Subject: Adjustable fitting form for our studios

Hello,

We run fitting studios for clothing brands, and we own and repair all our equipment. Each studio keeps a row of fixed dress forms, and still the right size is missing. We want a motorised women's fitting form on a wheeled stand that changes its shape to the measurements we type in. We would take 100 a year.

It must cover European sizes 36 to 46. On our chart that adds 18 cm to bust, waist and hips, and the torso's length must vary by 7 cm. Customers aren't scaled copies, so belly, seat, bust and each hip need their own setting. A full change may take one minute, and the shape must stay when the power goes off. The surface should feel like a clothed body, and a flat hand pressing with 50 N may sink in by 5 mm at most.

One fitter dresses it alone. Closed trousers go on from below, through a gap of at least 60 mm, without anyone carrying the body. Pullovers with a 45 cm neck opening go on from above. It carries 10 kg of garments and takes a 100 N push at the shoulder. Tape, pins and shears, 1 kg in all, need a place at hand, and so does thread waste.

We roll it through double doors 1.3 m wide and 2.0 m high, over a ramp that allows 110 kg. It plugs into 230 V with our standard C13 leads and draws 300 W at most. Fitters work with pins, so the body must carry no mains voltage. There must be a stop button.

Our technicians should be able to change a failed motor within an hour, with hand tools.

We aim at €15,000 each. The builder is a small machine shop with two people for assembly, and all tooling together may cost €60,000.

**Design reasoning**

**What has to move, and how far**

A panel that holds a quarter of the girth adds about 1.4 times its stroke. For 180 mm of growth, the four strokes of a level must add up to at least 129 mm.

- Waist: 45 in front, 35 behind and 37 at each side make 154 mm, so 218 mm of girth.
- Chest: 146 mm of stroke gives 206 mm.
- Hips: 179 mm gives 253 mm.

The torso grows between its levels by 30, 30 and 25 mm, 85 in all.

**Rigid panels on screws, not air**

Air cushions are cheap and soft. But the skin presses on a panel with only about 30 N, some 1.5 kPa over 0.02 m². A 50 N hand on 0.008 m² makes 6 kPa and would dent a cushion. One central spreader for each level would save motors, but belly and seat would then grow together. So each region gets a rigid panel on its own screw. On the trunk, only the sides of waist and chest share a motor, through a screw with right-hand and left-hand ends, which saves two motors.

All 16 panel drives use the same milled aluminium block, with two 8 mm rods in polymer bushes. Fourteen of them carry a 28 mm stepper. Pushing 100 N with a 5 x 1 screw takes 100 N x 2.25 mm x 0.22 = 0.05 N m, of the motor's 0.12. The screw's lead angle is 4 degrees, under the friction angle of about 8.5, so it holds without power.

The worst rod load is the 100 N push on an extended shoulder. Level with the drive, it acts up to 29 mm beyond the rods' M6 roots: 1.45 N m on each, over 10.7 mm³, is 136 MPa. Stainless steel 304 yields at 215. A push 40 mm above or below the drive also twists the pair: 100 N x 40 / 44 x 13 mm adds 1.2 N m on one rod, about 250 MPa in all. A 50 N hand near the far edge of the seat panel acts 105 mm beside its rods: 50 N x 105 mm / 2 = 2.6 N m on each, 245 MPa. So all panel rods are hardened shoulder screws of class 12.9, which yield at about 1,080. They must still be tested.

Neck and thighs are too narrow for such blocks. There a stepper lifts a hub, and four links push four sliders outward. At the smallest size a thigh panel gets only 80 / 4 x 41.5 / 53.9 = 15 N, and a neck panel 8 N. That is when the skin is slackest.

**Thirty-one panels without moulds**

The panels have 28 different shapes. Shared among them, the whole tooling budget would give €2,100 a mould, so they are printed in PA12 powder. Printing also lets the wall vary: up to 7 mm at the boss of a body panel, where a hand's load collects, thinning toward its far corners. Over them lie 2.5 mm of soft silicone and 1 mm of stretch cover, which bridge the gaps. A silicone pad fills out the left breast. The short arms plug onto pegs and are held by magnets.

**A spine that grows**

Four aluminium plates carry the drives, above a fifth that joins the thighs. Two ground 25 mm stainless tubes guide the upper three plates. The bushes' centres stand 92 mm apart, and no screw is more than 82 mm from the tubes in depth, so the plates don't jam. Each length drive is rated at 480 N: 480 N x 3.5 mm x 0.244 = 0.41 N m, of 0.55. The need is estimated at 400 N, with garments and friction.

**Trousers from below, pullovers from above**

A bracket into the back would pierce every garment. A foot alone blocks trousers, and a hanger alone blocks pullovers. So the body stands on a lifting yoke and can also hang from an overhead arm. The yoke rises, the arm is locked, and the yoke sinks away.

A fixed arm would have to clear the stud of the tallest body at full lift. Its top would stand at 2,028 mm, too high for the door. Ours rides up with the body on a 40 mm mast inside the column, and is 1,702 mm high when lowered.

The hanging body weighs about 25 kg, and 35 with garments. That puts 350 N x 360 mm = 126 N m on the mast, or 29 MPa in its 4,295 mm³ section. A pin at the back locks the mast every 25 mm. Only friction and a spring would keep a plain pin in, and a hard pull on its knob would drop the body. So the pin has a 7 mm neck behind its 10 mm head, and the mast's holes are keyholes. The loaded mast sinks 4 mm, and its wall then holds the head. To lock or free the mast, the controller stops the lift where a hole faces the pin.

A half turn of a lever slides a 16 mm bolt under a cup on the body's stud. The body then sinks 4 mm, and the cup's rim drops behind a lip on the bolt. The load itself keeps the lever shut until the yoke lifts the body again.

**Standing firm on the yoke**

With the torso at its longest, the shoulder's tip is about 850 mm above the yoke, so the push makes 85 N m. Body and arm weigh 320 N, and over the 60 mm radius of a thigh post they resist only 19. So each post stands on a spigot 48 mm high, with a 40 mm straight land. A spring-pin connector beside the left one lets the body part from the yoke with no cable to undo.

The lift is rated at 800 N. Body, garments, arm and yoke come to about 47 kg, 460 N. The 16 x 2 screw needs 800 N x 7.5 mm x 0.193 = 1.2 N m at that rating, and the gearmotor gives 1.6. At 150 rpm it rises 5 mm/s. Two 16 mm rods carry the yoke and stop it turning.

**A base that is light and wide**

The platform is a 6 mm aluminium disc, 1,140 mm across. In steel of that thickness it would weigh 48 kg instead of 16, and break the 110 kg limit. Steel box legs under it carry braked castors 672 mm from the middle. At full height a push from the front tips with 155 N m, and the weight holds with 883 N x 0.45 m = 400 N m.

The C14 inlet and the 24 V supply sit in a folded steel box under the platform, and only 24 V goes up. Five equal boards drive four steppers each, along one bus cable with slack at each moving level. A lit cap on the neck shows the state. Tray and bin swivel on the column.

**Building and repairing it**

At 100 a year most metal parts are laser-cut, sawn or turned, with nothing dearer than drill jigs. Covers are vacuum formed; tray and bin are spun. The silicone skin, the breast pad and the foam arms need moulds. Each level is built and run on the bench, so two people can work side by side. The levels are then lowered onto the spine, wired, panelled and dressed. For service the skin and cover unzip. A panel comes off with two screws, and two more hold a drive block to its plate.

**Check against the brief**

Five changes aren't in the model below yet: sprung leaves between the panels, a button for the lift, a second stop button, switches on the hanger's bolt and the mast's pin, and a thinner head on the mast's stop screw. All of them must be made before release.

- Growth: met by calculation, 206 mm at the least, with separate settings as asked. The girths themselves are to be calibrated. Typed measurements reach the controller by USB or radio; the software that turns them into strokes isn't shown and has to be written. Torso: met, 85 mm.
- One minute: met by calculation. Heights take 30 s and girths 25 s, so 55 s even one after the other.
- Shape without power: met, by self-locking screws; the steepest, the 8 x 2 ones in the torso, have a lead angle of 5.2 degrees, against 8.5 of friction.
- 50 N hand: missed between extended panels; else to be tested. Panel corners are estimated to give up to 3 mm. Skin between extended panels has nothing behind it: where the gap of belly and hip grows from 15 to 80 mm, on a radius of 170, it sags by about 6 / 1.5 x 80² / (8 x 170) = 19 mm. Sprung leaves must bridge such gaps. Their stiffness, and how they slide over the next panel, have to be worked out.
- Feel, and the small starting force at neck and thighs: to be tested.
- One fitter alone: missed until the lift runs only while a button on the column is held, which keeps fingers out of the closing dock. The rest is to be tested: the arm and its mast, 7 kg, must be lifted by hand to swing aside, and a hand must steady the hips while the body docks. The pin's head has only 0.25 mm to spare each way in its hole, which the lift must meet, and so must a hand that locks or frees the arm above the stud.
- Trouser gap: met, about 69 mm at the worst lock position and 94 at best. Once docked, long trouser legs gather above the yoke.
- Neck opening: met with the neck drawn in; it then measures 396 mm round, and the cap 386. Fully extended, the neck's panels reach about 388 + 1.4 x 48 = 455 mm, so the controller must draw them in before a pullover goes on. With the tallest body and the lift fully up, the arm must rise 334 mm to clear the stud. The highest lock hole is at 350, and the mast sinks 4 on its pin, so the arm stays 12 mm clear.
- 10 kg of garments: met by calculation; the length drives need 400 N of their 480, the lift 460 of 800, and the mast bears 29 MPa of about 275. Tray: met; 10 N x 215 mm on the two 15 x 6 mm sides of the bracket's eye is 12 MPa, and its steel yields at 235. The bin takes the thread waste.
- 100 N push: to be tested, high and low on the extended shoulder, and with the lift fully up, where it also twists the lift rods. By calculation the hardened shoulder rods bear 250 MPa of their 1,080. Play lets the shoulder move about 5 mm in the dock and 2 mm in the lift.
- Doors: met, 1,140 x 1,702 mm. The legs stick out 158 mm past the platform's rim at 45 degrees, so it must go through straight.
- Mass: about 90 kg by estimate, to be weighed.
- Power: to be tested. The fuses on the 24 V side are rated for 264 W, about 293 W from the mains at 90% efficiency, but a fuse carries more for a while, so the controller must also cap the motors' total current. 230 V by a C13 lead, and no mains in the body: met.
- Stop button: met, but it sits low, behind the yoke. One within easy reach is missed, and must sit beside the lift's button. The way of their cable has to be worked out: the frame's legs cross it under the platform, and in the column, mast and swivels leave room only below 740 mm.
- Motor change in an hour: to be tested.
- €15,000 and €60,000: not costed. Printed panels, shared side motors and one common drive block serve them.

Three risks must not stay with the user. The hanger lever can be balanced near upright, where the interlock doesn't catch, so it must be turned to its stop. And the mast's pin isn't caught while it is only part of the way in, so its knob must have sprung right in. Switches must keep the lift from sinking unless bolt and pin are each at one end of their travel. This safeguard is missed: the bolt's switch takes a lead up the sliding mast, which has to be worked out. The third risk is the mast's stop screw: its head is 5 mm high, and the drawn pin ends 2.5 mm from the mast. If the arm is swung right round and let down from more than about 240 mm up, the head lands on the pin, and the arm drops when it is turned further. A head 1.5 mm high would pass with 1 mm to spare.

design.py (build123d, millimetres) builds the pieces and their assembly, and ends with product, the parts list, where each made piece names the folder of its shop programs. Part 1 of 4:

FILE: design.py
import functools
import math
from bisect import bisect
from itertools import accumulate

from build123d import *


# ---------------------------------------------------------------- the figure
# Heights in this part are measured from the thigh hem. The form faces -y; its left is +x.
FIGURE = [  # height, half width, depth in front, depth behind, fullness of the section
    (0, 177, 86, 88, 2.5), (60, 178, 90, 94, 2.5), (120, 179, 92, 106, 2.5), (160, 180, 92, 124, 2.5), (210, 174, 97, 130, 2.5),
    (272, 164, 100, 112, 2.4), (320, 151, 98, 95, 2.4), (360, 135, 95, 87, 2.3), (390, 122, 92, 84, 2.3), (412, 118, 91, 83, 2.3),
    (445, 125, 92, 86, 2.3), (475, 131, 94, 90, 2.4), (510, 145, 99, 95, 2.5), (560, 155, 104, 101, 2.6), (610, 164, 97, 104, 2.8),
    (660, 167, 82, 100, 3.0), (705, 167, 68, 90, 2.8), (728, 167, 60, 81, 2.5), (740, 159, 57, 76, 2.3), (751, 134, 55, 72, 2.2),
    (762, 103, 55, 68, 2.1), (772, 83, 55, 65, 2.1), (784, 69, 56, 62, 2.0), (802, 58, 58, 58, 2.0), (835, 59, 59, 59, 2.0), (864, 63, 63, 63, 2.0)]
CROTCH, CROTCH_R, THIGH_GAP, THIGH_ROUND = 120, 12, 27, 78  # THIGH_GAP: half the gap between the hems
THIGH_X, HEM_ROLL, HEM_R = 100, 14, 61
NECK_TOP, NECK_ROLL, NECK_R = 872, 8, 36
BREAST_X, BREAST_H, BREAST_R, BREAST_RISE, BREAST_OUT = 78, 562, 70, 110, 9  # with the cups drawn in, the bust is nearly flat
PAD_X, PAD_H, PAD_R, PAD_BELOW, PAD_ABOVE, PAD_OUT = 88, 550, 80, 57, 108, 32  # the left breast, which a silicone pad fills out
PAD_SLOPE, CREASE, CREASE_BAND = 0.2, 0.035, (470, 620)  # its lower crease falls toward the side, and is rounded over this share of its radius
PAD_DISC = (75, 566, 60, 66)  # the pad under the cover: middle, half width and half height
PAD_CORES = (10, 18, 8)  # pockets in its back: diameter, pitch, and the wall left over them
HIP_LINE, RIPPLE_FROM, RIPPLE_TO, RIPPLE_OUT = 272, 420, 560, 2.5
COVER_T, SKIN_T, SHELL_T, SKIN_PLAY = 1, 2.5, 2.5, 0.2  # the skin is of Shore 00-30: with the cover it presses up to 30 N on a shell
SHELL_DEPTH = COVER_T + SKIN_T + SKIN_PLAY
STUB_X, STUB_H, STUB_HIGH, STUB_WIDE, STUB_BAND = 167, 657, 158, 104, 6  # the armhole
STUB_END, STUB_END_HIGH, STUB_END_WIDE, STUB_TILT = (51, -65), 84, 88, 34  # the end, from the armhole's middle
MAGNET_D, MAGNET_T, PEG_D, PEG_ROOT, PEG_L, CUFF_D, CUFF_L = 15, 5, 20, 12, 26, 21, 13  # each stub plugs onto a peg, which a cuff of the cover wraps
PEG_FLAT = 14  # the peg is oblong, so that the stub can't turn
ARMPIT_H, ARMPIT_Y, ARMPIT_R = 562, 58, 36  # the chest's side shells pass under and behind the stubs, at any width of the shoulders

# ---------------------------------------------------------------- the stand; heights from the floor
HEM, COLUMN_X = 570, 360
MIDDLE_X = COLUMN_X / 2
PLATFORM_D, PLATFORM_T, PLATFORM_TOP = 1140, 6, 117
BASE_T, BASE_W, BASE_FROM, BASE_TO = 5, 300, -365, 440
BASE_Z = PLATFORM_TOP - PLATFORM_T - BASE_T
LEG_W, LEG_H, LEG_WALL, LEG_R, LEG_REACH, LEG_ANGLE = 100, 30, 2, 4, 725, 45
CASTOR_REACH, CASTOR_H, WHEEL_D, WHEEL_W, CASTOR_TRAIL, PAD_REACH = 672, BASE_Z - LEG_H, 50, 20, 22, 500  # wheels and pads
FOOT_D, FOOT_H, FOOT_RIM, FOOT_FLARE_D, FOOT_FLARE_Z, FOOT_NECK_D = 190, 55, 4, 132, 9, 74
FOOT_FLOOR, FOOT_SCREW_R, CABLE_R, CABLE_HOLE = 15, 42, 21.5, 12
TUBE_D, TUBE_WALL, TUBE_Z = 65, 3, PLATFORM_TOP + FOOT_FLOOR
TUBE_BORE, TUBE_GROUND, TUBE_SEAT = TUBE_D - 2 * TUBE_WALL, TUBE_D - 0.08, TUBE_D + 0.1
BEARING_D, BEARING_BORE, BEARING_W, CIRCLIP_GROOVE, RETAINERS = 28, 12, 8, 11.5, [(0, -18.5), (0, 18.5)]  # 6001 and DIN 471
LIFT_STROKE, LIFT_SCREW_D, LIFT_NUT_Z, LIFT_ROD_D, LIFT_ROD_Y = 150, 16, 338, 16, 19.5
OVERTRAVEL, SENSOR_GAP = 0.5, 0.8  # at the end of a stroke: what is left to the hard stop, and to the sensor's face
PEDESTAL_TOP, CAP_FLANGE, CAP_POST_D, CAP_SCREW_DOWN, TUBE_SINK = 505, 3, 14, 8, 0.4
PEDESTAL_CAP = PEDESTAL_TOP - LIFT_NUT_Z - LIFT_STROKE - OVERTRAVEL
LIMIT_SPOTS = [(-11, 7), (-18, -8)]  # the high limit looks down at the nut, the low limit up at the yoke plate
GEARBOX_H, GEARBOX_HOLES = 36, [(x, y) for x in (-32, 8) for y in (-14, 14)]
SLEEVE_Z, SLEEVE_LOW_D, SLEEVE_TOP_D = 265, 76, 86
SLEEVE_BUSH_D, SLEEVE_BUSH_L, WIPER_T, SLEEVE_SCREW_R = 70, 40, 3, 38
YOKE_Z, YOKE_TOP, YOKE_T, YOKE_WALL, YOKE_SOLE = 393, 542, 8, 2.5, 2.4  # YOKE_Z: the inside of the cover's floor
YOKE_PLATE, YOKE_RIM, YOKE_BOTTOM = (340, 152, 56), (336, 148, 54), (306, 124, 44)  # length, depth, corner radius
YOKE_UNDER, TRIM_GAP = YOKE_TOP - YOKE_T, 0.2  # TRIM_GAP: left at each trimmed edge of a formed cover
YOKE_LEAN = math.degrees(math.atan2((YOKE_RIM[1] - YOKE_BOTTOM[1]) / 2, YOKE_UNDER - YOKE_Z - TRIM_GAP + YOKE_SOLE))
WALL_SPREAD, SOLE_SPREAD = 0.4, 0.1  # a formed wall, and the formed floor, may be so much thicker
YOKE_FLOOR, YOKE_SPACER_D, YOKE_SCREW_X, TIE_Y = (228, 98, 14), 20, 64, 26
DOCK_D, DOCK_H, DOCK_PLAY, DOCK_CONE, DOCK_POCKET, DOCK_PILOT = 68, 48, 0.25, 7, (48, 28.5), (20, 6)  # each thigh post stands on a spigot of the yoke, which keeps the body from rocking
DOCK_PLUG_R, DOCK_PLUG_D, DOCK_NOSE, DOCK_SOCKET = 47, 16, (14, 10), (21, 22)  # the connector beside the left spigot: diameters and heights
HATCH_W, HATCH_LOW, HATCH_TOP, HATCH_R, HATCH_SEAM, HATCH_LEVER = 126, 5, 106, 30, 1, 83  # heights up the yoke's face
REBATE_W, REBATE_DEPTH, SILL, HATCH_PLAY, HATCH_TAB, ROSE_T, HATCH_BOSS = 4, 1.3, 13, 0.4, (60, 3, 2), 2, (30, 14)
STOP_X, STOP_UP, STOP_HOLE = -62, 80, 22.5
LEVER_D, LEVER_T, LEVER_DISH, HANDLE_D, HANDLE_L, HANDLE_REACH = 23, 14, (13, 1), 8, 60, 54  # the levers on the arm and on the hatch
SPINDLE_BORE, SPINDLE_D, SPINDLE_L, LEVER_GAP, SPINDLE_GROOVE = 20, 19.85, 35, 0.5, (16, 5, 28.5)  # groove: diameter, width, depth under the hub
LEVER_PIN_D, CRANK_R, CRANK_PIN_L, CRANK_PIN_SEAT, LATCH_PIN_L, LATCH_REACH, LATCH_DOWN = 5, 4, 12, 7, 35, 27, 7.7
BOX_X, BOX_L, BOX_W, BOX_H, BOX_T, BOX_R, BOX_LIP = -235, 250, 260, 50, 1.2, 1.5, 18
BOX_Z = BASE_Z - BOX_H
BOX_SCREWS = [(x, y * (BOX_W / 2 + 11)) for x in (-95, 95) for y in (-1, 1)]
SUPPLY, SUPPLY_X, SUPPLY_HOLES = (115, 215, 30), 28, [(x, y) for x in (-25, 25) for y in (-75, 75)]
INLET_Y, INLET_CUT, INLET_PITCH, WALL_Z, USB_CUT, USB_Z, AERIAL_X, EARTH_SPOT, FRAME_EARTH = -70, (48, 28), 60, 27, (15, 14), 15, -70, (-90, -15), (-50, -50)
GLAND_YS = (50, 75, 100)
TOOTHED_T, LUG_T, EARTH_NUT_T = 0.5, 0.8, 3.2
STRIP, TERMINALS = (96, 20, 16), {"live": -40, "neutral": -30, "earth": -20, "minus": 10, "plus": 25}
CONTROL_SIZE, CONTROL_AT, CONTROL_HOLES = (84, 104), (-79, 52), [(x, y) for x in (-34, 37) for y in (-47, 47)]
CONTROL_PLUGS = {"supply": (-14, -45), "bus": (33, -24), "lift": (35, 2), "low limit": (35, 19), "high limit": (35, 32), "aerial": (-12, 41)}

COLUMN_LOW, COLUMN_WAIST, COLUMN_HIGH = (265, 76), (826, 102), (1393, 127)  # height and diameter of the black covers
COLUMN_TOP, COLUMN_WALL, SPIGOT, COLLAR_T = 1550, 2.4, 14, 3
HUB_FLANGE, RING_FLANGE, JOURNAL_D, SWIVEL_D, BRACKET_T, WASHER_T, WASHER_SQUEEZE = 8, 5, 76, 106, 6, 4, 0.6
SWIVEL_PIN_R, SWIVEL_PIN_D, SWIVEL_PIN_L, SWIVEL_PIN_SEAT, SWIVEL_RANGE = 45.5, 5, 24, 6, 80
BIN_BRACKET_Z = COLUMN_WAIST[0]
TRAY_BRACKET_Z = BIN_BRACKET_Z + BRACKET_T + WASHER_T - WASHER_SQUEEZE
RING_Z = TRAY_BRACKET_Z + BRACKET_T
TRAY_REACH, TRAY_SWING, BIN_SWING, BRACKET_NECK = 215, -27, -27, 60
TRAY_D, TRAY_FLOOR_D, TRAY_H, TRAY_T = 268, 248, 46, 2
BIN_D, BIN_FLOOR_D, BIN_H, BIN_T, BIN_LIP, BIN_RING, BIN_CORNER = 246, 230, 108, 1.5, 6, 10, 12
BIN_RING_SHIFT = 6  # the ring widens toward the column, under the tray
POST_LOW_D, POST_TOP_D, POST_H = 28, 48, 252
HEAD_Z, HEAD_TOP, HEAD_LOW_D, HEAD_D, HEAD_BORE, LID_T, HEAD_SCREW_Z = 1398, 1694, 129, 140, 122, 8, 1574
HEAD_SEAT_D, HEAD_SEAT_L = 124, 125
ARM_H, ARM_W, ARM_WALL, ARM_R, ARM_NOSE_X, ARM_MITRE, NOSE_T = 120, 80, 3, 35, -109, 23, 3
ARM_Z, ARM_LEVER_X, ARM_LEVER_UP = HEAD_TOP - ARM_H, 108, 74
NOSE_SPIGOT, NOSE_WALL, NOSE_PLAY = 14, 2, 0.2
STUD_D, STUD_L, STUD_HEAD, STUD_THREAD, STUD_BORE, STUD_LEAD_IN = 20, 65, (30, 14), (16, 22), 36, 1  # ISO 7379 20x65 M16: the body hangs by it
CUP_D, CUP_RIM, CUP_WEB, CUP_SLEEVE, CUP_BOND = 35, (30, 3), 2, 10, 0.1  # the cup on the stud's head; rim: bore and height
LATCH_FROM, LATCH_TO, LATCH_W, LATCH_H, LATCH_BEVEL, LATCH_SCREWS = -26, 126, 40, 60, 6, (-14, 14, 90)  # the block inside the arm
BOLT_D, BOLT_BORE, BOLT_TIP, BOLT_END, BOLT_LAND, BOLT_FLAT, BOLT_SLOT = 16, 16.5, 10.5, 114, (3, 12), 5, (5.2, 5.5)  # land: height and length of the face under the stud's cup
BOLT_GROOVE = (14, 20, 3.5)  # for the cup's rim, behind the bolt's lip: radii about the stud, and depth
DETENT_X, DETENT_THREAD, DETENT_BALL, DETENT_SEAT, DETENT_WELL = 60, (10, 23), 6, (7, 120), (11, 8)  # the ball plunger over the bolt; seat: diameter and angle
BOLT_FLAT_FROM = ARM_LEVER_X - SPINDLE_BORE / 2 - 2 * CRANK_R - 1
BOLT_UP, KEEPER_Y, KEEPER_HOLE = ARM_LEVER_UP + CRANK_R / 2, SPINDLE_GROOVE[2] - ARM_W / 2 - LEVER_GAP, 10
MAST_D, MAST_WALL, GUIDE_L, GUIDE_FLANGE, MAST_HUB_T, MAST_PLAY, ARM_LIFT = 40, 5, 60, 5, 28, 2, 116  # ARM_LIFT: travel left over the tallest body, to come off its stud
MAST_TAIL, SHOE_L, SHOE_SPIGOT = 370, 20, 24  # guide and shoe stand further apart than the body from the mast, so it can't jam
MAST_PITCH, MAST_HOLE, MAST_STOP_HEAD = 25, 10.5, 8.5  # an index plunger behind the column holds the arm up, in any of the mast's holes
PLUNGER_Z, PLUNGER_SEAT, PLUNGER_THREAD, PLUNGER_HEX, PLUNGER_PIN, PLUNGER_STROKE, PLUNGER_KNOB = 1366, 53.5, (16, 26), (19, 11), 10, 12, (31, 22)
PLUNGER_TIP, PLUNGER_HEAD, PLUNGER_NECK, MAST_SINK = 5, 3.5, (7, 7), 4  # the drawn pin stands out by its tip; neck: diameter and length. The loaded mast sinks onto the neck, behind the head
PLUNGER_BOSS, PLUNGER_SPOT, PLUNGER_WINDOW = (110, 28), 23, 33  # under the high collar's spigot

# ---------------------------------------------------------------- inside the body
LEVELS = {"pelvis": (154, 8), "belly": (230, 6), "waist": (390, 6), "chest": (534, 6), "shoulder": (660, 8)}  # top and thickness of each plate
OUTLINES = {  # the left half of each plate, from front to back
    "pelvis": [(0, -62), (30, -62), (40, -73), (90, -73), (140, -36), (140, 36), (108, 60), (0, 60)],
    "belly": [(0, -76), (70, -76), (112, -56), (145, -20), (145, 20), (112, 60), (44, 86), (0, 86)],
    "waist": [(0, -73), (58, -73), (84, -46), (84, 46), (72, 61), (0, 63)],
    "chest": [(0, -82), (70, -82), (104, -73), (104, 36), (76, 64), (42, 78), (0, 78)],
    "shoulder": [(0, -70.5), (58, -70.5), (84, -50), (135, -22), (135, 22), (78, 64), (26, 82), (0, 82)]}
WINDOWS = {"pelvis": (54, 0), "belly": (70, -38), "waist": (66, -38), "chest": (54, -44), "shoulder": (70, -36)}  # cable ways, one each side
WINDOW_D = 19
SPINE_X, SPINE_Y, SPINE_D, SPINE_WALL, SPINE_TOP, PLUG_FLANGE, PLUG_L = 56, 40, 25, 2, 746, 8, 20
SPINE_GROUND = SPINE_D - 0.06
SPINE_SPOTS = [(SPINE_X, SPINE_Y), (-SPINE_X, SPINE_Y)]
FLANGE_W, FLANGE_H, FLANGE_BORE, FLANGE_BUSH_L, FLANGE_SCREW, HOME_DOWN = 35, 112, 28, 20, 13.5, 24  # the bushes stand further apart than any screw from the spine
HIP_PILLARS = [(x, y) for x in (-THIGH_X, THIGH_X) for y in (-46, 46)]
LENGTHS = {"waist": ("waist to hip", "belly", 42, 30), "chest": ("bust to waist", "waist", -42, 30), "shoulder": ("shoulder height", "chest", 42, 25)}  # axis, level below, y of the screw, stroke
LENGTH_THRUST, LIFT_THRUST, PEAK = 480, 800, 1.25
# With skin, arm and 10 kg of garments, and a friction of 0.15 in the bushes, waist to hip needs 400 N and bust to waist 385 N.
TALL_AXES = ("height", *(axis[0] for axis in LENGTHS.values()))
NEMA17, NEMA17_L, NEMA17_HOLES, NEMA_PILOT, LENGTH_SCREW_D, LENGTH_SCREW_L, NUT_FLANGE, NUT_L, NUT_HOLE, STOP_COLLAR_D, COLLAR_L = 42, 58, 31, 22, 8, 208, 3.5, 15, 8, 14, 6
NEMA11, NEMA11_L, NEMA11_HOLES, SCREW_D, SCREW_L, SHORT_SCREW_L, TWIN_REACH = 28, 55, 23, 5, 113, 65, 117
LEAD, SHELL_LEAD = 2, 1  # of the 8 and 16 mm screws, and of the 5 mm ones: 5.2 degrees at most, so all lock themselves
BLOCK_L, BLOCK_W, BLOCK_H, BLOCK_GAP, BLOCK_HOLES, BLOCK_HOLE_Y = 26, 30, 62, 1 + OVERTRAVEL, (-6, -20), 10  # the flanges of the bushes are the inner stop
ROD_D, ROD_Z, BUSH_D, BUSH_L, SHORT_ROD, LONG_ROD = 8, 22, 10, 25, 65, 80
CROSSHEAD_T, CROSSHEAD_W, CROSSHEAD_H, SEAT_SCREW = 8, 17, 58, 12.5
SENSOR_AT, SENSOR_L, HOME_MARK_D = (10, 25), 30, 6.5
BLOCK_FRONT = -CROSSHEAD_T - BLOCK_GAP
SHELL_DRIVES = {  # level, heading, offset, reach of the crosshead's face, hangs under the plate, stroke, N (of a twin screw: both sides together)
    "hip left": ("belly", 0, 0, 152, True, 43, 100), "hip right": ("belly", 180, 0, 152, True, 43, 100),
    "belly": ("belly", -90, 23, 84, False, 50, 100), "buttocks": ("belly", 90, 23, 92, False, 43, 100),
    "waist left": ("waist", 0, 0, 82, True, 37, 100), "waist right": ("waist", 180, 0, 82, True, 37, 100),
    "waist front": ("waist", -90, 23, 76, False, 45, 100), "waist back": ("waist", 90, 23, 68, False, 35, 100),
    "chest left": ("chest", 0, 0, 82, True, 37, 100), "chest right": ("chest", 180, 0, 82, True, 37, 100),
    "chest front": ("chest", -90, 23, 86, False, 36, 100), "chest back": ("chest", 90, 23, 84, False, 36, 100),
    "breast left": ("chest", -90, 86, 83, False, 36, 50), "breast right": ("chest", -90, -86, 83, False, 36, 50),
    "shoulder left": ("shoulder", 0, 0, 142, False, 25, 100), "shoulder right": ("shoulder", 180, 0, 142, False, 25, 100)}
SHELLS = {  # x of the point that the angles are taken from; height and two angles of the lower edge; the same of the upper edge
    "hip left": (0, (144, -24, 28), (300, -28, 30)), "belly": (0, (205, -152, -28), (335, -141, -39)), "buttocks": (0, (156, 33, 147), (300, 35, 145)),
    "waist left": (0, (308, -30, 30), (460, -34, 32)), "waist front": (0, (343, -143, -37), (460, -141, -39)), "waist back": (0, (308, 35, 145), (460, 37, 143)),
    "chest left": (0, (468, -30, 32), (625, -19, 30)), "chest front": (0, (468, -144, -36), (612, -140, -40)), "chest back": (0, (468, 37, 143), (625, 35, 145)),
    "breast left": (0, (505, -76, -20), (622, -74, -18)), "shoulder left": (62, (633, -86, 86), (766, -84, 84)),
    "crotch": (0, (140, -140, -40), (197, -152, -28)), "collarbone": (0, (633, -123, -57), (776, -134, -46)), "nape": (0, (633, 60, 120), (778, 48, 132))}
FIXED_SHELLS = {"crotch": ("pelvis", -90), "collarbone": ("shoulder", -90), "nape": ("shoulder", 90)}
CROTCH_T, BOSS_W, SLIM_BOSS_W, BOSS_RIM, BOSS_GRIP, BOSS_BORE, BREAST_CUP_R, BREAST_WINDOW_R = 3.2, 17, 12, 6, 3, 8.4, 44, 50
SHELL_ROOT_T, THIGH_ROOT_T, SHELL_TAPER = 7, 4.5, 90  # the wall at the boss of a body shell and of a thigh shell, and the distance over which it thins
PILLAR_L, PILLAR_AT, NECK_PILLAR_L, PILLAR_AF, PILLAR_STUD = 70, (13, 26), 105, 10, 12
CROSS_D, CROSS_T, SLOT_DEPTH, SLOT_PLAY, LIMITER_D, CROSS_CABLE, CONDUIT_D = 72, 22, 16, 0.4, 8, (25, 19.5), 5
CAGE_TOP = PILLAR_L + CROSS_T
HUB_W, HUB_H, HUB_PIN_Z, SLIDER_T, SLIDER_LEG, SLIDER_REACH, SLIDER_DROP, SLIDER_TAIL = 24, 16, 7, 8, 10, 46.5, 74, 3
SLIDER_PIN, SLIDER_HOLES = (SLIDER_REACH - SLIDER_LEG / 2, 27), (36, 52, 68)  # depths under the slider's top
LINK_L, LINK_W, LINK_T, PIN_D, PIN_GRIP, PIN_PLAY, PIN_HEAD = 68, 9, 3, 4, 6, 0.4, (7, 2)
LINK_RISE = math.sqrt(LINK_L ** 2 - SLIDER_PIN[0] ** 2)
HUB_Z = CAGE_TOP - SLIDER_PIN[1] - LINK_RISE - HUB_PIN_Z
THIGH_BASE = LEVELS["pelvis"][0] - LEVELS["pelvis"][1] - CAGE_TOP
THIGH_TURN, THIGH_STROKE, NECK_STROKE = 45, 20, 12
THIGH_POST_D, THIGH_POST_H, THIGH_NECK_D, THIGH_ROOM_D, THIGH_DECK, THIGH_CABLE_Z, POST_CABLE_HOLE = 120, 36, 76, 48, 6, 58, 12
THIGH_SHELL_FROM, THIGH_SHELL_IN, THIGH_SHELL_OUT, NECK_SHELL, QUADRANT = 17, 106, 132, (798, 856), 41
INNER_QUADRANT = 14  # at the top of an inner thigh shell, toward the other thigh: at full stroke the shells stay 11 apart, for 7 of skin and cover
NECK_BASE_T, NECK_PLATE_T, NECK_DISC_D = 6, 8, 84
NECK_PLATE_TOP = NECK_TOP - COVER_T
NECK_BASE = NECK_PLATE_TOP - NECK_PLATE_T - CAGE_TOP
BOARD_SIZE, BOARD_Y, BOARD_HOLES, BOARD_T, SHORT_STANDOFF, LONG_STANDOFF = (110, 54), -44, [(x, y) for x in (-50, 50) for y in (-22, 22)], 1.6, 8, 65
DRIVER_PLUGS = {1: (-34.5, 22), 2: (-11.5, 22), 3: (11.5, 22), 4: (34.5, 22), "bus left": (-34, -19), "bus right": (34, -19), "home": (-50, -8), "lamp": (50, -8)}
BOARDS = {"pelvis": (1, SHORT_STANDOFF), "belly": (-1, SHORT_STANDOFF), "waist": (-1, LONG_STANDOFF), "chest": (1, LONG_STANDOFF), "shoulder": (-1, SHORT_STANDOFF)}  # above or under its plate

# ---------------------------------------------------------------- the lit cap; heights from the hem
COLLAR_D, COLLAR_TOP, CAP_PLATE_D, CAP_BASE_T, CAP_LID_T = 86, 891, 118, 5, 3
DIFFUSER_D, DIFFUSER_H, DIFFUSER_WALL, BOSS_D, BOSS_TOP = 123, 88, 5, 65, 1024
CAP_SPIGOT, CAP_SPACER_D, CAP_SCREW_L, LAMP_D, LAMP_BORE, LAMP_SCREW_R, LAMP_PLUG, PLUG_HOLE = 3, 16, 120, 100, 20, 20, (30, -6), 10


# ---------------------------------------------------------------- the body's surface
@functools.cache
def figure(h):
    """Half width, front depth, back depth and fullness at a height, on curves that never overshoot the rows."""
    k = min(max(bisect([r[0] for r in FIGURE], h) - 1, 0), len(FIGURE) - 2)
    rate = lambda j, i: (FIGURE[j + 1][i] - FIGURE[j][i]) / (FIGURE[j + 1][0] - FIGURE[j][0])

    def slope(j, i):
        p, q = rate(max(j - 1, 0), i), rate(min(j, len(FIGURE) - 2), i)
        return 2 * p * q / (p + q) if p * q > 0 else 0

    a, b = FIGURE[k], FIGURE[k + 1]
    t, step = (h - a[0]) / (b[0] - a[0]), b[0] - a[0]
    return [(1 + 2 * t) * (1 - t) ** 2 * a[i] + t * (1 - t) ** 2 * step * slope(k, i) + t * t * (3 - 2 * t) * b[i] + t * t * (t - 1) * step * slope(k + 1, i) for i in (1, 2, 3, 4)]


def arch(x, h):
    """Distance from the arch between the thighs, seen from the front."""
    top = CROTCH - CROTCH_R
    return math.hypot(x, max(h - top, 0)) - CROTCH_R - (THIGH_GAP - CROTCH_R) * (max(top - h, 0) / top) ** 1.5


def pad_height(x, h):
    """How far the pad lifts the left breast: it starts with a crease below and inside, and fades toward the shoulder."""
    u, up = (x - PAD_X) / PAD_R, h - PAD_H + PAD_SLOPE * (x - PAD_X)
    v, n = (up / PAD_ABOVE, 2) if up > 0 else (up / PAD_BELOW, 3)
    inside = 1 - (abs(u) ** n + abs(v) ** n) ** (1 / n)
    inside = max(inside, 0) + max(2 * CREASE - abs(inside), 0) ** 2 / (8 * CREASE)
    return PAD_OUT * (1 - (1 - inside) ** 2.4) ** (1 + 1.5 * max(v, 0) ** 2)


def half_width(h, dressed):
    ripples = dressed and RIPPLE_FROM < h < RIPPLE_TO
    return figure(h)[0] + (RIPPLE_OUT * math.sin(4 * math.pi * (h - RIPPLE_FROM) / (RIPPLE_TO - RIPPLE_FROM)) ** 2 if ripples else 0)


def reach(x, h, side, dressed):
    """The body's depth at x and h on one side (-1 front, 1 back), raised to the section's fullness. Dressed: with the cover's pad, ripples and hip line."""
    _, front, back, n = figure(h)
    depth = back if side > 0 else front
    if side < 0:
        up = (h - BREAST_H) / (BREAST_RISE if h > BREAST_H else BREAST_R)
        depth += BREAST_OUT * max(1 - ((abs(x) - BREAST_X) / BREAST_R) ** 2 - up * up, 0) ** 1.6 + dressed * pad_height(x, h)
    depth += dressed * 0.9 * math.exp(-((h - HIP_LINE) / 6) ** 2)
    return depth ** n * (1 - max(1 - arch(x, h) / THIGH_ROUND, 0) ** n) * (1 - abs(x / half_width(h, dressed)) ** n)


def outside(p, dressed=False):
    return abs(p[1]) ** figure(p[2])[3] - reach(p[0], p[2], math.copysign(1, p[1]), dressed)


def sunk(p, depth, dressed=False):
    """The point that lies so deep under a point of the body's surface."""
    e = 0.05
    rise = [outside([v + e * (i == k) for i, v in enumerate(p)], dressed) - outside([v - e * (i == k) for i, v in enumerate(p)], dressed) for k in range(3)]
    return Vector(*p) - Vector(rise[0], rise[1] * (abs(p[1]) > e), rise[2]).normalized() * depth


def spread(points, count):
    """So many places along a line of points, evenly apart, as fractions of its list."""
    run = [0, *accumulate(math.dist(a, b) for a, b in zip(points, points[1:]))]
    spots = [(min(bisect(run, s := run[-1] * k / count), len(run) - 1) - 1, s) for k in range(count + 1)]
    return [(i + (s - run[i]) / (run[i + 1] - run[i])) / (len(run) - 1) for i, s in spots]


def across(x0, h0, h1, side, hand, dressed, count):
    """A line on the body from the middle or the inner thigh, at x0 and h0, out to the side seam at h1."""
    def point(f, dressed):
        t = (1 - math.cos(math.pi * f)) / 2
        x, h = hand * (x0 + (half_width(h1, dressed) - x0) * t), h1 + (h0 - h1) * (1 - t * t) ** 14
        seam = f > 1 - 1e-9 or f < 1e-9 and h0 <= CROTCH
        return x, 0 if seam else side * max(reach(x, h, side, dressed), 0) ** (1 / figure(h)[3]), h
    return [point(f, dressed) for f in spread([point(k / 150, False) for k in range(151)], count)]


def half_body(side, depth, dressed):
    """The front or back of the body, so deep under the cover's face: trunk and two thighs. Dressed, it rolls in at the neck and hems."""
    creased = dressed and side < 0
    count, step, top = 46 if creased else 30 if dressed else 24, 7, CROTCH - CROTCH_R
    under = lambda row: [sunk(p, depth, dressed) for p in row]
    level = lambda row, h: [Vector(p.X, p.Y, h) for p in row]
    edge = [(h + creased * 0.8 * min(max(h, CREASE_BAND[0]), CREASE_BAND[1]), half_width(h, False)) for h in range(CROTCH, NECK_TOP - NECK_ROLL + 1)]
    heights = [CROTCH + f * (len(edge) - 1) for f in spread(edge, round((edge[-1][0] - edge[0][0] + 91) / step))]
    starts = [(-arch(0, h), h) for h in (HEM_ROLL + (top - HEM_ROLL) * k / 10 for k in range(11))]
    starts += [(CROTCH_R * math.cos(a), top + CROTCH_R * math.sin(a)) for a in map(math.radians, (30, 54, 74))] + [(0, CROTCH)]

    def rolled(row, h, way, radius, centre, hole):
        """The rows by which an opening rolls over and runs in to its ring."""
        out = []
        for turn, inward in ((25, 0), (50, 0), (75, 0), (80, 0.33), (80, 0.66), (80, 1)):
            a, line = math.radians(turn), []
            for p in row:
                r = math.hypot(p[0] - centre, p[1])
                bend = r - min(radius, r - hole - 3) * (1 - math.cos(a)) - depth * math.cos(a)
                f = (bend + (hole - bend) * inward) / r
                line.append(Vector(centre + (p[0] - centre) * f, p[1] * f, h + way * ((radius - 1 - depth) * math.sin(a) + inward)))
            out.append(line)
        return out

    trunks, thighs = [], []
    for hand in (-1, 1):
        lines = [across(x, h, HEM_ROLL + (CROTCH - HEM_ROLL) * k / (len(starts) - 1), side, hand, dressed, count) for k, (x, h) in enumerate(starts)]
        thigh = [level(under(lines[0]), HEM_ROLL), *map(under, lines[1:])]
        thigh[-1][0] = Vector(0, 0, CROTCH + depth)
        lines += [across(0, h - (h - CROTCH) * math.exp(-((h - CROTCH) / 65) ** 2), h, side, hand, dressed, count) for h in heights[1:]]
        trunk = [thigh[-1], *map(under, lines[len(starts):-1]), level(under(lines[-1]), heights[-1])]
        for row in trunk:
            row[0] = Vector(0, row[0].Y, row[0].Z)
        if dressed:
            thigh = rolled(lines[0], HEM_ROLL, -1, HEM_ROLL, hand * THIGH_X, HEM_R)[::-1] + thigh
            trunk += rolled(lines[-1], heights[-1], 1, NECK_ROLL, 0, NECK_R)
        thighs.append(thigh)
        trunks.append(trunk)
    curve = lambda row: Edge.make_spline(row, parameters=list(range(len(row))))
    lofts = [[Wire([curve(r[::-1]), curve(l)]) for r, l in zip(*trunks)][::-1], [Wire([curve(r)]) for r in thighs[0]], [Wire([curve(r)]) for r in thighs[1]]]
    return [face for wires in lofts for face in Shell.make_loft(wires).faces()]


def rim(faces):
    """The free edges of a sheet of faces."""
    edges = [e for f in faces for e in f.edges()]
    middles = [(e @ 0 + e @ 1 + e.center()) / 3 for e in edges]
    return [e for e, m in zip(edges, middles) if sum((m - n).length < 0.01 for n in middles) == 1]


def wall(outer, inner):
    """The solid between two sheets of faces."""
    sides = [Face.make_surface_from_curves(a, b) for a, b in zip(rim(outer), rim(inner))]
    return Solid(Shell([*outer, *inner, *sides])).fix()


# ---------------------------------------------------------------- features
UP, DOWN, OUT, BACK = (0, 0, 1), (0, 0, -1), (1, 0, 0), (-1, 0, 0)
ON_END = (Align.CENTER, Align.CENTER, Align.MIN)
PITCH = {2.5: 0.45, 3: 0.5, 4: 0.7, 5: 0.8, 6: 1, 8: 1.25, 10: 1.5, 12: 1.75, 16: 2}
CLEAR = {2.5: 2.9, 3: 3.4, 4: 4.5, 5: 5.5, 6: 6.6, 8: 9, 12: 13}
LEAD_IN = 0.5


def facing(point, way):
    """A place whose z points that way."""
    return Plane(point, z_dir=way).location


def at_z(spots, z):
    return [(x, y, z) for x, y in spots]


def square(side):
    return [(x * side / 2, y * side / 2) for x in (-1, 1) for y in (-1, 1)]


def around(spot, count, first=0):
    """A spot turned about the origin, evenly all round."""
    return [tuple(Vector(*spot).rotate(Axis.Z, first + 360 * k / count))[:2] for k in range(count)]


def drill(spots, way, d, depth):
    with Locations(*[facing(p, way) for p in spots]):
        Cylinder(d / 2, depth, align=ON_END, mode=Mode.SUBTRACT)


def tap(spots, way, size, depth):
    """Blind threads, drilled three pitches deeper."""
    drill(spots, way, size, depth)
    drill(spots, way, round(size - PITCH[size] + 0.001, 1), depth + 3 * PITCH[size])


def countersink(spots, way, size, depth, deeper=0):
    """Seats for ISO 10642 screws."""
    drill(spots, way, CLEAR[size], depth)
    with Locations(*[facing(p, way) for p in spots]):
        Cone(1.12 * size + deeper, size / 2, 0.62 * size + deeper, align=ON_END, mode=Mode.SUBTRACT)


def profile(*corners):
    """The half section of a turned piece. A corner is (radius, z), or (radius, z, chamfer)."""
    points = []
    for before, corner, after in zip(corners[-1:] + corners[:-1], corners, corners[1:] + corners[:1]):
        here = Vector(*corner[:2])
        points += [here + (Vector(*p[:2]) - here).normalized() * corner[2] for p in (before, after)] if len(corner) > 2 else [here]
    return Plane.XZ * Face(Wire.make_polygon(points))


def ring(outside_d, bore, height):
    with BuildPart() as part:
        Cylinder(outside_d / 2, height, align=ON_END)
        drill([(0, 0, 0)], UP, bore, height)
    return part.part


def drive_place(name):
    """A shell drive: x points out through the middle of the crosshead's face, z away from the level's plate."""
    level, heading, offset, face, under, *_ = SHELL_DRIVES[name]
    top, thick = LEVELS[level]
    return Pos(0, 0, top - thick - BLOCK_H / 2 if under else top + BLOCK_H / 2) * Rot(0, 0, heading) * Pos(face, offset, 0) * Rot(180 * under, 0, 0)


def fixed_seat(name):
    """Where a fixed shell lies on the edge of its plate."""
    level, heading = FIXED_SHELLS[name]
    return Pos(0, OUTLINES[level][0 if heading < 0 else -1][1], LEVELS[level][0] - LEVELS[level][1] / 2) * Rot(0, 0, heading) * Rot(90, 0, 0)


def cage_place(name):
    """The base of an expander."""
    return Pos(0, 0, NECK_BASE) * Rot(0, 0, -90) if name == "neck" else Pos(THIGH_X if name == "thigh left" else -THIGH_X, 0, THIGH_BASE) * Rot(0, 0, THIGH_TURN)


def slider_seat(name, k):
    """Where a shell lies on a slider: the neck takes the upper two holes, a thigh the lower two."""
    holes = SLIDER_HOLES[:2] if name == "neck" else SLIDER_HOLES[1:]
    return cage_place(name) * Rot(0, 0, 90 * k) * Pos(SLIDER_REACH, (HUB_W - SLIDER_T) / 2, CAGE_TOP - sum(holes) / 2)


SLIDER_SCREW = (SLIDER_HOLES[1] - SLIDER_HOLES[0]) / 2


def spot(place, *point):
    return tuple((place * Pos(*point)).position)


# ---------------------------------------------------------------- cover, skin and arm stubs
def peg(d, start, length, hand=1, h=STUB_H):
    """The oblong peg of a stub, or the room for it, along x."""
    with BuildPart(mode=Mode.PRIVATE) as part:
        with BuildSketch(Plane.YZ.offset(hand * start)):
            with Locations((0, h)):
                SlotCenterToCenter(PEG_FLAT, d, rotation=90)
        extrude(amount=hand * length)
    return part.part


def open_for_pegs():
    add([peg(CUFF_D, STUB_X - PEG_ROOT, PEG_ROOT + PEG_L, hand) for hand in (-1, 1)], mode=Mode.SUBTRACT)


def cover(side):
    with BuildPart() as half:
        add(wall(half_body(side, 0, True), half_body(side, COVER_T, True)))
        for hand in (-1, 1):
            with BuildSketch(Plane.YZ.offset(hand * (STUB_X - 0.7 * COVER_T))):
                with Locations((0, STUB_H)):
                    SlotCenterToCenter(PEG_FLAT, CUFF_D + 2 * COVER_T, rotation=90)
                split(bisect_by=Plane.YZ, keep=Keep.TOP if side > 0 else Keep.BOTTOM)
            extrude(amount=hand * (CUFF_L + 0.7 * COVER_T))
        open_for_pegs()
    return half.part


def make_cover_front():
    return cover(-1)


def make_cover_back():
    return cover(1)


def skin(side):
    with BuildPart() as half:
        add(wall(half_body(side, COVER_T, False), half_body(side, COVER_T + SKIN_T, False)))
        open_for_pegs()
    return half.part


def make_skin_front():
    return skin(-1)


def make_skin_back():
    return skin(1)


def patch(rows):
    return Shell.make_loft([Wire([Edge.make_spline(row, parameters=list(range(len(row))))]) for row in rows]).faces()


def pad_face(dressed):
    """The breast pad's face toward the cover, or toward the skin."""
    rows, (middle, height, wide, high) = [], PAD_DISC
    for v in (k / 10 - 1 for k in range(21)):
        disc = [(middle + wide * u * math.sqrt(1 - 0.45 * v * v), height + high * v * math.sqrt(1 - 0.45 * u * u)) for u in (k / 10 - 1 for k in range(21))]
        places = [(x, up - PAD_SLOPE * (x - PAD_X)) for x, up in disc]
        rows.append([Vector(x, under_cover(x, h, dressed), h) for x, h in places])
    return patch(rows)


def under_cover(x, h, dressed):
    """y of the cover's inside, in front."""
    p = (x, -reach(x, h, -1, dressed) ** (1 / figure(h)[3]), h)
    return p[1] + COVER_T ** 2 / (sunk(p, COVER_T, dressed).Y - p[1])


def pad_pins():
    """The pockets by which the pad is cored out from the back, wherever it is thick."""
    (middle, height, *_), (d, pitch, left) = PAD_DISC, PAD_CORES
    spots = [(middle + pitch * i, height + pitch * j) for i in range(-2, 3) for j in range(-2, 3)]
    with BuildPart(mode=Mode.PRIVATE) as pins:
        for x, h in spots:
            floor = max(under_cover(x + u, h + v, True) for u, v in around((d / 2, 0), 4)) + left
            if under_cover(x, h, False) - floor > left / 2:
                with Locations(facing((x, floor, h), (0, 1, 0))):
                    Cone(d / 2, d / 2 + 1, PAD_OUT + left, align=ON_END)
    return pins.part


def make_breast_pad():
    with BuildPart() as pad:
        add(wall(pad_face(True), pad_face(False)))
        add(pad_pins(), mode=Mode.SUBTRACT)
    return pad.part


def stub_body(less):
    """An arm stub, from its armhole at x = 0, with so much taken off all round."""
    tilt = math.radians(STUB_TILT)
    end = Plane((STUB_END[0], 0, STUB_END[1]), x_dir=(math.cos(tilt), 0, math.sin(tilt)), z_dir=(math.sin(tilt), 0, -math.cos(tilt))).offset(-less)
    armhole, band = (Plane(origin, x_dir=UP, z_dir=OUT) for origin in ((0, 0, 0), (STUB_BAND - less / 2, 0, -2)))
    with BuildPart() as stub:
        for plane, high, wide in ((armhole, STUB_HIGH, STUB_WIDE), (band, STUB_HIGH + 1, STUB_WIDE), (end, STUB_END_HIGH, STUB_END_WIDE)):
            with BuildSketch(plane):
                Ellipse(high / 2 - less, wide / 2 - less)
        loft(ruled=True)
    return stub.part


def make_stub_sleeve():
    with BuildPart() as sleeve:
        add(stub_body(0))
        add(stub_body(COVER_T), mode=Mode.SUBTRACT)
    return sleeve.part


def stub_socket():
    """Room for the cuff, the peg and the magnet."""
    with BuildPart(mode=Mode.PRIVATE) as room:
        add([peg(CUFF_D + 2 * COVER_T + 0.4, 0, CUFF_L + 1, h=0), peg(PEG_D + 0.3, 0, PEG_L, h=0)])
        with Locations(facing((0, 0, 0), OUT)):
            Cylinder(MAGNET_D / 2 + 0.05, PEG_L + MAGNET_T, align=ON_END)
    return room.part


def make_stub_core():
    with BuildPart() as core:
        add(stub_body(COVER_T))
        add(stub_socket(), mode=Mode.SUBTRACT)
    return core.part


# ---------------------------------------------------------------- shells
def on_body(centre, angle, h):
    """Where a level ray from the body's inside meets its surface."""
    near, far, (u, v) = 0, 200, (math.cos(math.radians(angle)), math.sin(math.radians(angle)))
    for _ in range(24):
        r = (near + far) / 2
        near, far = (near, r) if outside((centre + r * u, r * v, h)) > 0 or h < CROTCH and (centre + r * u) * centre < 0 else (r, far)
    return centre + near * u, near * v, h


def shell_points(centre, low, high, count=18):
    """Rows of points on the body between a shell's lower and upper edge, drawn in at its corners."""
    def point(u, f):
        h, first, last = (a + (b - a) * f for a, b in zip(low, high))
        return on_body(centre, first + (last - first) * u, h)

    def lookup(table, t):
        k = min(int(t * count), count - 1)
        return table[k] + (table[k + 1] - table[k]) * (t * count - k)

    ups, overs = spread([point(0.5, k / 60) for k in range(61)], count), spread([point(k / 60, 0.5) for k in range(61)], count)
    steps = [2 * k / count - 1 for k in range(count + 1)]
    draw_in = lambda u, v: 1 - 0.06 * (u * v) ** 4
    return [[point(lookup(overs, (u * draw_in(u, v) + 1) / 2), lookup(ups, (v * draw_in(u, v) + 1) / 2)) for u in steps] for v in steps]


def shell(extent, seat, screw, width=BOSS_W, thick=SHELL_T, root=SHELL_ROOT_T):
    """A panel under the skin. It thickens inward toward a boss, which reaches in to its seat and takes two M4 screws from outside."""
    points = shell_points(*extent)
    way = Vector(spot(seat, 1, 0, 0)) - seat.position
    over_boss = min((p for row in points for p in row), key=lambda p: (Vector(p) - seat.position).cross(way).length)
    swell = lambda p: (root - thick) * math.exp(-(math.dist(p, over_boss) / SHELL_TAPER) ** 2)
    outer, middle, inner = (patch([[sunk(p, SHELL_DEPTH + thick * f + swell(p) * (f == 1)) for p in row] for row in points]) for f in (0, 0.5, 1))
    with BuildPart() as post:
        with BuildSketch(Plane(seat * Plane.YZ.location)):
            RectangleRounded(width, 2 * (screw + BOSS_RIM), 4)
        extrude(amount=90)
    boss = min(post.part.split(middle[0], Keep.ALL), key=lambda s: s.center().dot(way))
    with BuildPart() as panel:
        add(wall(outer, inner))
        add(boss)
        drill([spot(seat, 0, 0, z) for z in (-screw, screw)], way, CLEAR[4], BOSS_GRIP)
        drill([spot(seat, BOSS_GRIP, 0, z) for z in (-screw, screw)], way, BOSS_BORE, 90)
    return panel.part


@functools.cache
def driven_shell(name, root=SHELL_ROOT_T):
    return shell(SHELLS[name], drive_place(name), SEAT_SCREW, root=root)


def mirrored(piece):
    with BuildPart() as other:
        add(mirror(piece, Plane.YZ, mode=Mode.PRIVATE))
    return other.part


@functools.cache
def side_shell(name):
    """Its boss is bored for the nut's head and the end of the twin screw."""
    with BuildPart() as panel:
        add(driven_shell(name))
        drill([drive_place(name).position], OUT, 12.6, TWIN_REACH - SHELL_DRIVES[name][3] + 3)
    return panel.part


def make_hip_shell_left():
    return driven_shell("hip left")


def make_hip_shell_right():
    return mirrored(make_hip_shell_left())


def make_belly_shell():
    return driven_shell("belly")


def make_buttock_shell():
    return driven_shell("buttocks")


def make_waist_shell_left():
    return side_shell("waist left")


def make_waist_shell_right():
    return mirrored(make_waist_shell_left())


def make_waist_shell_front():
    return driven_shell("waist front")


def make_waist_shell_back():
    return driven_shell("waist back")


@functools.cache
def make_chest_shell_left():
    with BuildPart() as panel:
        add(side_shell("chest left"))
        with BuildSketch(Plane.YZ):
            with Locations((ARMPIT_Y, ARMPIT_H)):
                RectangleRounded(2 * STUB_WIDE, STUB_HIGH, ARMPIT_R, align=(Align.MAX, Align.MIN))
        extrude(amount=2 * STUB_X, mode=Mode.SUBTRACT)
    return panel.part


def make_chest_shell_right():
    return mirrored(make_chest_shell_left())


def make_chest_shell_front():
    with BuildPart() as panel:
        add(driven_shell("chest front"))
        x, _, z = drive_place("breast left").position
        with BuildSketch(Plane.XZ):
            with Locations(*[(hand * (x + BREAST_WINDOW_R), z + BREAST_WINDOW_R) for hand in (-1, 1)]):
                RectangleRounded(4 * BREAST_WINDOW_R, 4 * BREAST_WINDOW_R, BREAST_WINDOW_R)  # room for the cups
        extrude(amount=200, mode=Mode.SUBTRACT)
    return panel.part


def make_chest_shell_back():
    return driven_shell("chest back")


@functools.cache
def make_breast_cup_left():
    x, _, z = drive_place("breast left").position
    with BuildPart() as cup:
        add(driven_shell("breast left", SHELL_T))
        with Locations(facing((x, 0, z), (0, -1, 0))):
            Cylinder(BREAST_CUP_R, 200, align=ON_END, mode=Mode.INTERSECT)
    return cup.part


def make_breast_cup_right():
    return mirrored(make_breast_cup_left())


@functools.cache
def make_shoulder_shell_left():
    with BuildPart() as panel:
        add(driven_shell("shoulder left"))
        add(peg(PEG_D, STUB_X - SHELL_DEPTH - SHELL_T + 0.5, PEG_L + SHELL_DEPTH + SHELL_T - 0.5))
        drill([(STUB_X + PEG_L, 0, STUB_H)], BACK, MAGNET_D + 0.3, MAGNET_T)
    return panel.part


def make_shoulder_shell_right():
    return mirrored(make_shoulder_shell_left())


def fixed_shell(name, thick=SHELL_T):
    return shell(SHELLS[name], fixed_seat(name), SEAT_SCREW, SLIM_BOSS_W, thick)


def make_crotch_support():
    return fixed_shell("crotch", CROTCH_T)


def make_collarbone_shell():
    return fixed_shell("collarbone")


def make_nape_shell():
    return fixed_shell("nape")


def make_neck_shell():
    return shell((0, *((h, -90 - QUADRANT, -90 + QUADRANT) for h in NECK_SHELL)), slider_seat("neck", 0), SLIDER_SCREW, SLIM_BOSS_W, root=SHELL_T)


def thigh_shell(name, k):
    centre, angle = cage_place(name).position.X, THIGH_TURN + 90 * k
    inner = centre * math.cos(math.radians(angle)) < 0
    edges = [angle + turn * (INNER_QUADRANT if inner and abs(math.cos(math.radians(angle + turn * QUADRANT))) > 0.9 else QUADRANT) for turn in (-1, 1)]
    return shell((centre, (THIGH_SHELL_FROM, angle - QUADRANT, angle + QUADRANT), (THIGH_SHELL_IN if inner else THIGH_SHELL_OUT, *edges)), slider_seat(name, k), SLIDER_SCREW, SLIM_BOSS_W, root=THIGH_ROOT_T)


def make_left_thigh_shell_outer_back():
    return thigh_shell("thigh left", 0)

def make_left_thigh_shell_inner_back():
    return thigh_shell("thigh left", 1)


def make_left_thigh_shell_inner_front():
    return thigh_shell("thigh left", 2)


def make_left_thigh_shell_outer_front():
    return thigh_shell("thigh left", 3)


def make_right_thigh_shell_inner_back():
    return thigh_shell("thigh right", 0)


def make_right_thigh_shell_outer_back():
    return thigh_shell("thigh right", 1)


def make_right_thigh_shell_outer_front():
    return thigh_shell("thigh right", 2)


def make_right_thigh_shell_inner_front():
    return thigh_shell("thigh right", 3)


# ---------------------------------------------------------------- shell drives
def make_drive_block():
    """Its front face is x = 0. The motor stands on its back, and it is screwed down on its -z face."""
    with BuildPart() as block:
        with BuildSketch(Plane.YZ):
            RectangleRounded(BLOCK_W, BLOCK_H, 1)
        extrude(amount=-BLOCK_L)
        drill([(0, 0, z) for z in (-ROD_Z, ROD_Z)], BACK, BUSH_D, BLOCK_L)
        drill([(0, 0, 0)], BACK, SCREW_D + 2, BLOCK_L)
        drill([(-BLOCK_L, 0, 0)], OUT, NEMA_PILOT + 0.1, 2.5)  # NEMA 11 pilot and holes
        drill([(0, y, z) for y, z in square(NEMA11_HOLES)], BACK, CLEAR[2.5], BLOCK_L)
        drill([(0, *SENSOR_AT)], BACK, 4, BLOCK_L)
        drill([(-BLOCK_L, *SENSOR_AT)], OUT, CLEAR[4], BLOCK_L - 8)
        tap([(x, BLOCK_HOLE_Y, -BLOCK_H / 2) for x in BLOCK_HOLES], UP, 4, 9.5)
    return block.part


def crosshead(thread):
    """Lying flat, its face to the shell on top. The flag at one end is for the home sensor."""
    with BuildPart() as head:
        with BuildSketch() as outline:
            Rectangle(CROSSHEAD_W, CROSSHEAD_H)
            with Locations((0, CROSSHEAD_H / 2)):
                Rectangle(BLOCK_W / 2 - 1, 10, align=(Align.MIN, Align.MAX))
            fillet(outline.vertices(), 2)
        extrude(amount=-CROSSHEAD_T)
        for d, spots in ((6, (-ROD_Z, ROD_Z)), (4, (-SEAT_SCREW, SEAT_SCREW)), (thread, (0,))):
            drill([(0, y, 0) for y in spots], DOWN, d, CROSSHEAD_T)
    return head.part


def make_crosshead():
    return crosshead(4)


def make_nut_crosshead():
    return crosshead(8)


# ---------------------------------------------------------------- expanders in neck and thighs
def make_guide_cross():
    """Four slots, each beside the axis, so that the sliders reach past the middle."""
    with BuildPart() as cross:
        Cylinder(CROSS_D / 2, CROSS_T, align=ON_END)
        with BuildSketch(Plane.XY.offset(CROSS_T)):
            with PolarLocations(0, 4):
                with Locations((-(HUB_W + SLOT_PLAY) / 2, (HUB_W - SLIDER_T) / 2)):
                    Rectangle(CROSS_D, SLIDER_T + SLOT_PLAY, align=(Align.MIN, Align.CENTER))
            Rectangle(HUB_W, HUB_W)
        extrude(amount=-SLOT_DEPTH, mode=Mode.SUBTRACT)
        drill(at_z(around(PILLAR_AT, 4), 0), UP, LIMITER_D, CROSS_T)
        drill([(*CROSS_CABLE, 0)], UP, CONDUIT_D, CROSS_T)
    return cross.part


def make_expander_hub():
    with BuildPart() as hub:
        with BuildSketch():
            RectangleRounded(HUB_W, HUB_W, 1)
        extrude(amount=HUB_H)
        drill([(0, 0, 0)], UP, 4, HUB_H)
        drill([(0, 0, HUB_H)], DOWN, CLEAR[4], HUB_H - CROSSHEAD_T)
        for x, y in around((1, 0), 4):
            drill([(x * HUB_W / 2, y * HUB_W / 2, HUB_PIN_Z)], (-x, -y, 0), PIN_D, PIN_GRIP + 1)
    return hub.part


def make_slider():
    """Lying flat: its tongue runs along x under y = 0, and its leg carries the shell."""
    heel, tongue = SLIDER_REACH - SLIDER_LEG, -SLOT_DEPTH + 0.15
    with BuildPart() as slider:
        with BuildSketch() as outline:
            Polygon((-SLIDER_TAIL, -0.15), (-SLIDER_TAIL, tongue), (heel, tongue), (heel, -SLIDER_DROP), (SLIDER_REACH, -SLIDER_DROP), (SLIDER_REACH, -0.15), align=None)
            fillet(outline.vertices(), 1)
        extrude(amount=SLIDER_T)
        drill([(SLIDER_PIN[0], -SLIDER_PIN[1], 0)], UP, PIN_D, SLIDER_T)
        drill([(SLIDER_REACH, -y, SLIDER_T / 2) for y in SLIDER_HOLES], BACK, 4, SLIDER_LEG)
    return slider.part


def make_link():
    with BuildPart() as link:
        with BuildSketch():
            with Locations((LINK_L / 2, 0)):
                SlotCenterToCenter(LINK_L, LINK_W)
        extrude(amount=LINK_T)
        drill([(0, 0, 0), (LINK_L, 0, 0)], UP, PIN_D + 0.1, LINK_T)
    return link.part


def make_link_pin():
    r, length = PIN_D / 2 + 0.015, PIN_GRIP + LINK_T + PIN_PLAY
    with BuildPart() as pin:
        revolve(profile((0, -length), (r, -length, 0.4), (r, 0), (PIN_HEAD[0] / 2, 0), (PIN_HEAD[0] / 2, PIN_HEAD[1]), (0, PIN_HEAD[1])), Axis.Z)
    return pin.part


THIGH_TOP = HEM + THIGH_BASE - YOKE_TOP


def make_thigh_post():
    """The polished foot of a thigh. Its socket stands on a spigot of the yoke, the expander's motor hangs inside it, and its top is the expander's base."""
    room, socket, pilot = THIGH_TOP - THIGH_DECK, (DOCK_D + DOCK_PLAY) / 2, NEMA_PILOT / 2 + 0.05
    with BuildPart() as post:
        revolve(profile((socket, 0, 1), (THIGH_POST_D / 2, 0, 1), (THIGH_POST_D / 2, THIGH_POST_H, 2), (THIGH_NECK_D / 2, THIGH_POST_H), (THIGH_NECK_D / 2, THIGH_TOP, 1),
                        (pilot, THIGH_TOP), (pilot, room), (THIGH_ROOM_D / 2, room), (THIGH_ROOM_D / 2, DOCK_H + 1), (socket, DOCK_H + 1)), Axis.Z)
        drill(at_z(square(NEMA11_HOLES), THIGH_TOP), DOWN, CLEAR[2.5], THIGH_DECK)
        tap(at_z(around(PILLAR_AT, 4, THIGH_TURN), THIGH_TOP), DOWN, 6, PILLAR_STUD + 2)
        drill([(DOCK_PLUG_R, 0, 0)], UP, *DOCK_SOCKET)
        drill([(DOCK_PLUG_R, 0, 0)], UP, POST_CABLE_HOLE, THIGH_POST_H)
        drill([(-THIGH_NECK_D / 2, 0, THIGH_CABLE_Z)], OUT, POST_CABLE_HOLE, THIGH_NECK_D / 2)
    return post.part


def make_neck_base():
    with BuildPart() as base:
        Cylinder(NECK_DISC_D / 2, NECK_BASE_T, align=ON_END)
        drill([(0, 0, 0)], UP, NEMA_PILOT + 0.3, NECK_BASE_T)
        drill(at_z(square(NEMA11_HOLES), 0), UP, CLEAR[2.5], NECK_BASE_T)
        drill(at_z(around(PILLAR_AT, 4), 0), UP, CLEAR[6], NECK_BASE_T)
        drill([(*CROSS_CABLE, 0)], UP, CONDUIT_D, NECK_BASE_T)
    return base.part


def make_neck_plate():
    with BuildPart() as plate:
        Cylinder(NECK_DISC_D / 2, NECK_PLATE_T, align=ON_END)
        drill([(0, 0, 0)], UP, 8, NECK_PLATE_T)
        countersink(at_z(around(PILLAR_AT, 4), NECK_PLATE_T), DOWN, 6, NECK_PLATE_T)
        drill([(*CROSS_CABLE, 0)], UP, CONDUIT_D, NECK_PLATE_T)
    return plate.part


# ---------------------------------------------------------------- the lit cap
def make_neck_collar():
    """It stands on the neck plate and nips the cover's lip."""
    top, nip, seat = COLLAR_TOP - NECK_PLATE_TOP, COVER_T * 0.8, DIFFUSER_D / 2 - DIFFUSER_WALL - 0.3
    with BuildPart() as collar:
        revolve(profile((4.5, 0), (NECK_R - 0.5, 0), (NECK_R - 0.5, nip), (COLLAR_D / 2, nip, LEAD_IN), (COLLAR_D / 2, top - CAP_BASE_T), (CAP_PLATE_D / 2 + 1, top - CAP_BASE_T, 2), (CAP_PLATE_D / 2 + 1, top),
                        (seat, top), (seat, top + CAP_SPIGOT, LEAD_IN), (4.5, top + CAP_SPIGOT)), Axis.Z)
        drill([(*CROSS_CABLE, 0)], UP, CONDUIT_D, top + CAP_SPIGOT)
        tap(at_z(around((LAMP_SCREW_R, 0), 3, 90), top + CAP_SPIGOT), DOWN, 3, 7.5)
    return collar.part


def make_diffuser():
    r, bore = DIFFUSER_D / 2, DIFFUSER_D / 2 - DIFFUSER_WALL
    with BuildPart() as diffuser:
        revolve(profile((bore, 0, LEAD_IN), (r, 0, 2), (r, DIFFUSER_H - 0.2, 2), (bore, DIFFUSER_H - 0.2, LEAD_IN)), Axis.Z)
    return diffuser.part


BOSS_Z = COLLAR_TOP + DIFFUSER_H
CAP_SCREW_H = NECK_PLATE_TOP - NECK_PLATE_T + CAP_SCREW_L  # under its head


def make_top_boss():
    """The cap screw lies at the bottom of its well, and the hanger stud is screwed into the mouth."""
    top, seat, (size, length) = BOSS_TOP - BOSS_Z, DIFFUSER_D / 2 - DIFFUSER_WALL - 0.3, STUD_THREAD
    with BuildPart() as boss:
        revolve(profile((4.5, -CAP_SPIGOT), (seat, -CAP_SPIGOT, LEAD_IN), (seat, 0), (CAP_PLATE_D / 2, 0), (CAP_PLATE_D / 2, CAP_LID_T, 1), (BOSS_D / 2, CAP_LID_T), (BOSS_D / 2, top, 2), (4.5, top)), Axis.Z)
        drill([(0, 0, top)], DOWN, size, length + 2 * PITCH[size])
        drill([(0, 0, top)], DOWN, size - PITCH[size], BOSS_TOP - CAP_SCREW_H)
    return boss.part


def make_cap_spacer():
    return ring(CAP_SPACER_D, CAP_SPACER_D - 6, DIFFUSER_H - 2 * CAP_SPIGOT)


def make_lamp_board():
    with BuildPart() as board:
        add(ring(LAMP_D, LAMP_BORE, BOARD_T))
        drill(at_z(around((LAMP_SCREW_R, 0), 3, 90), 0), UP, 3.2, BOARD_T)
        drill([(*CROSS_CABLE, 0)], UP, PLUG_HOLE, BOARD_T)
    return board.part
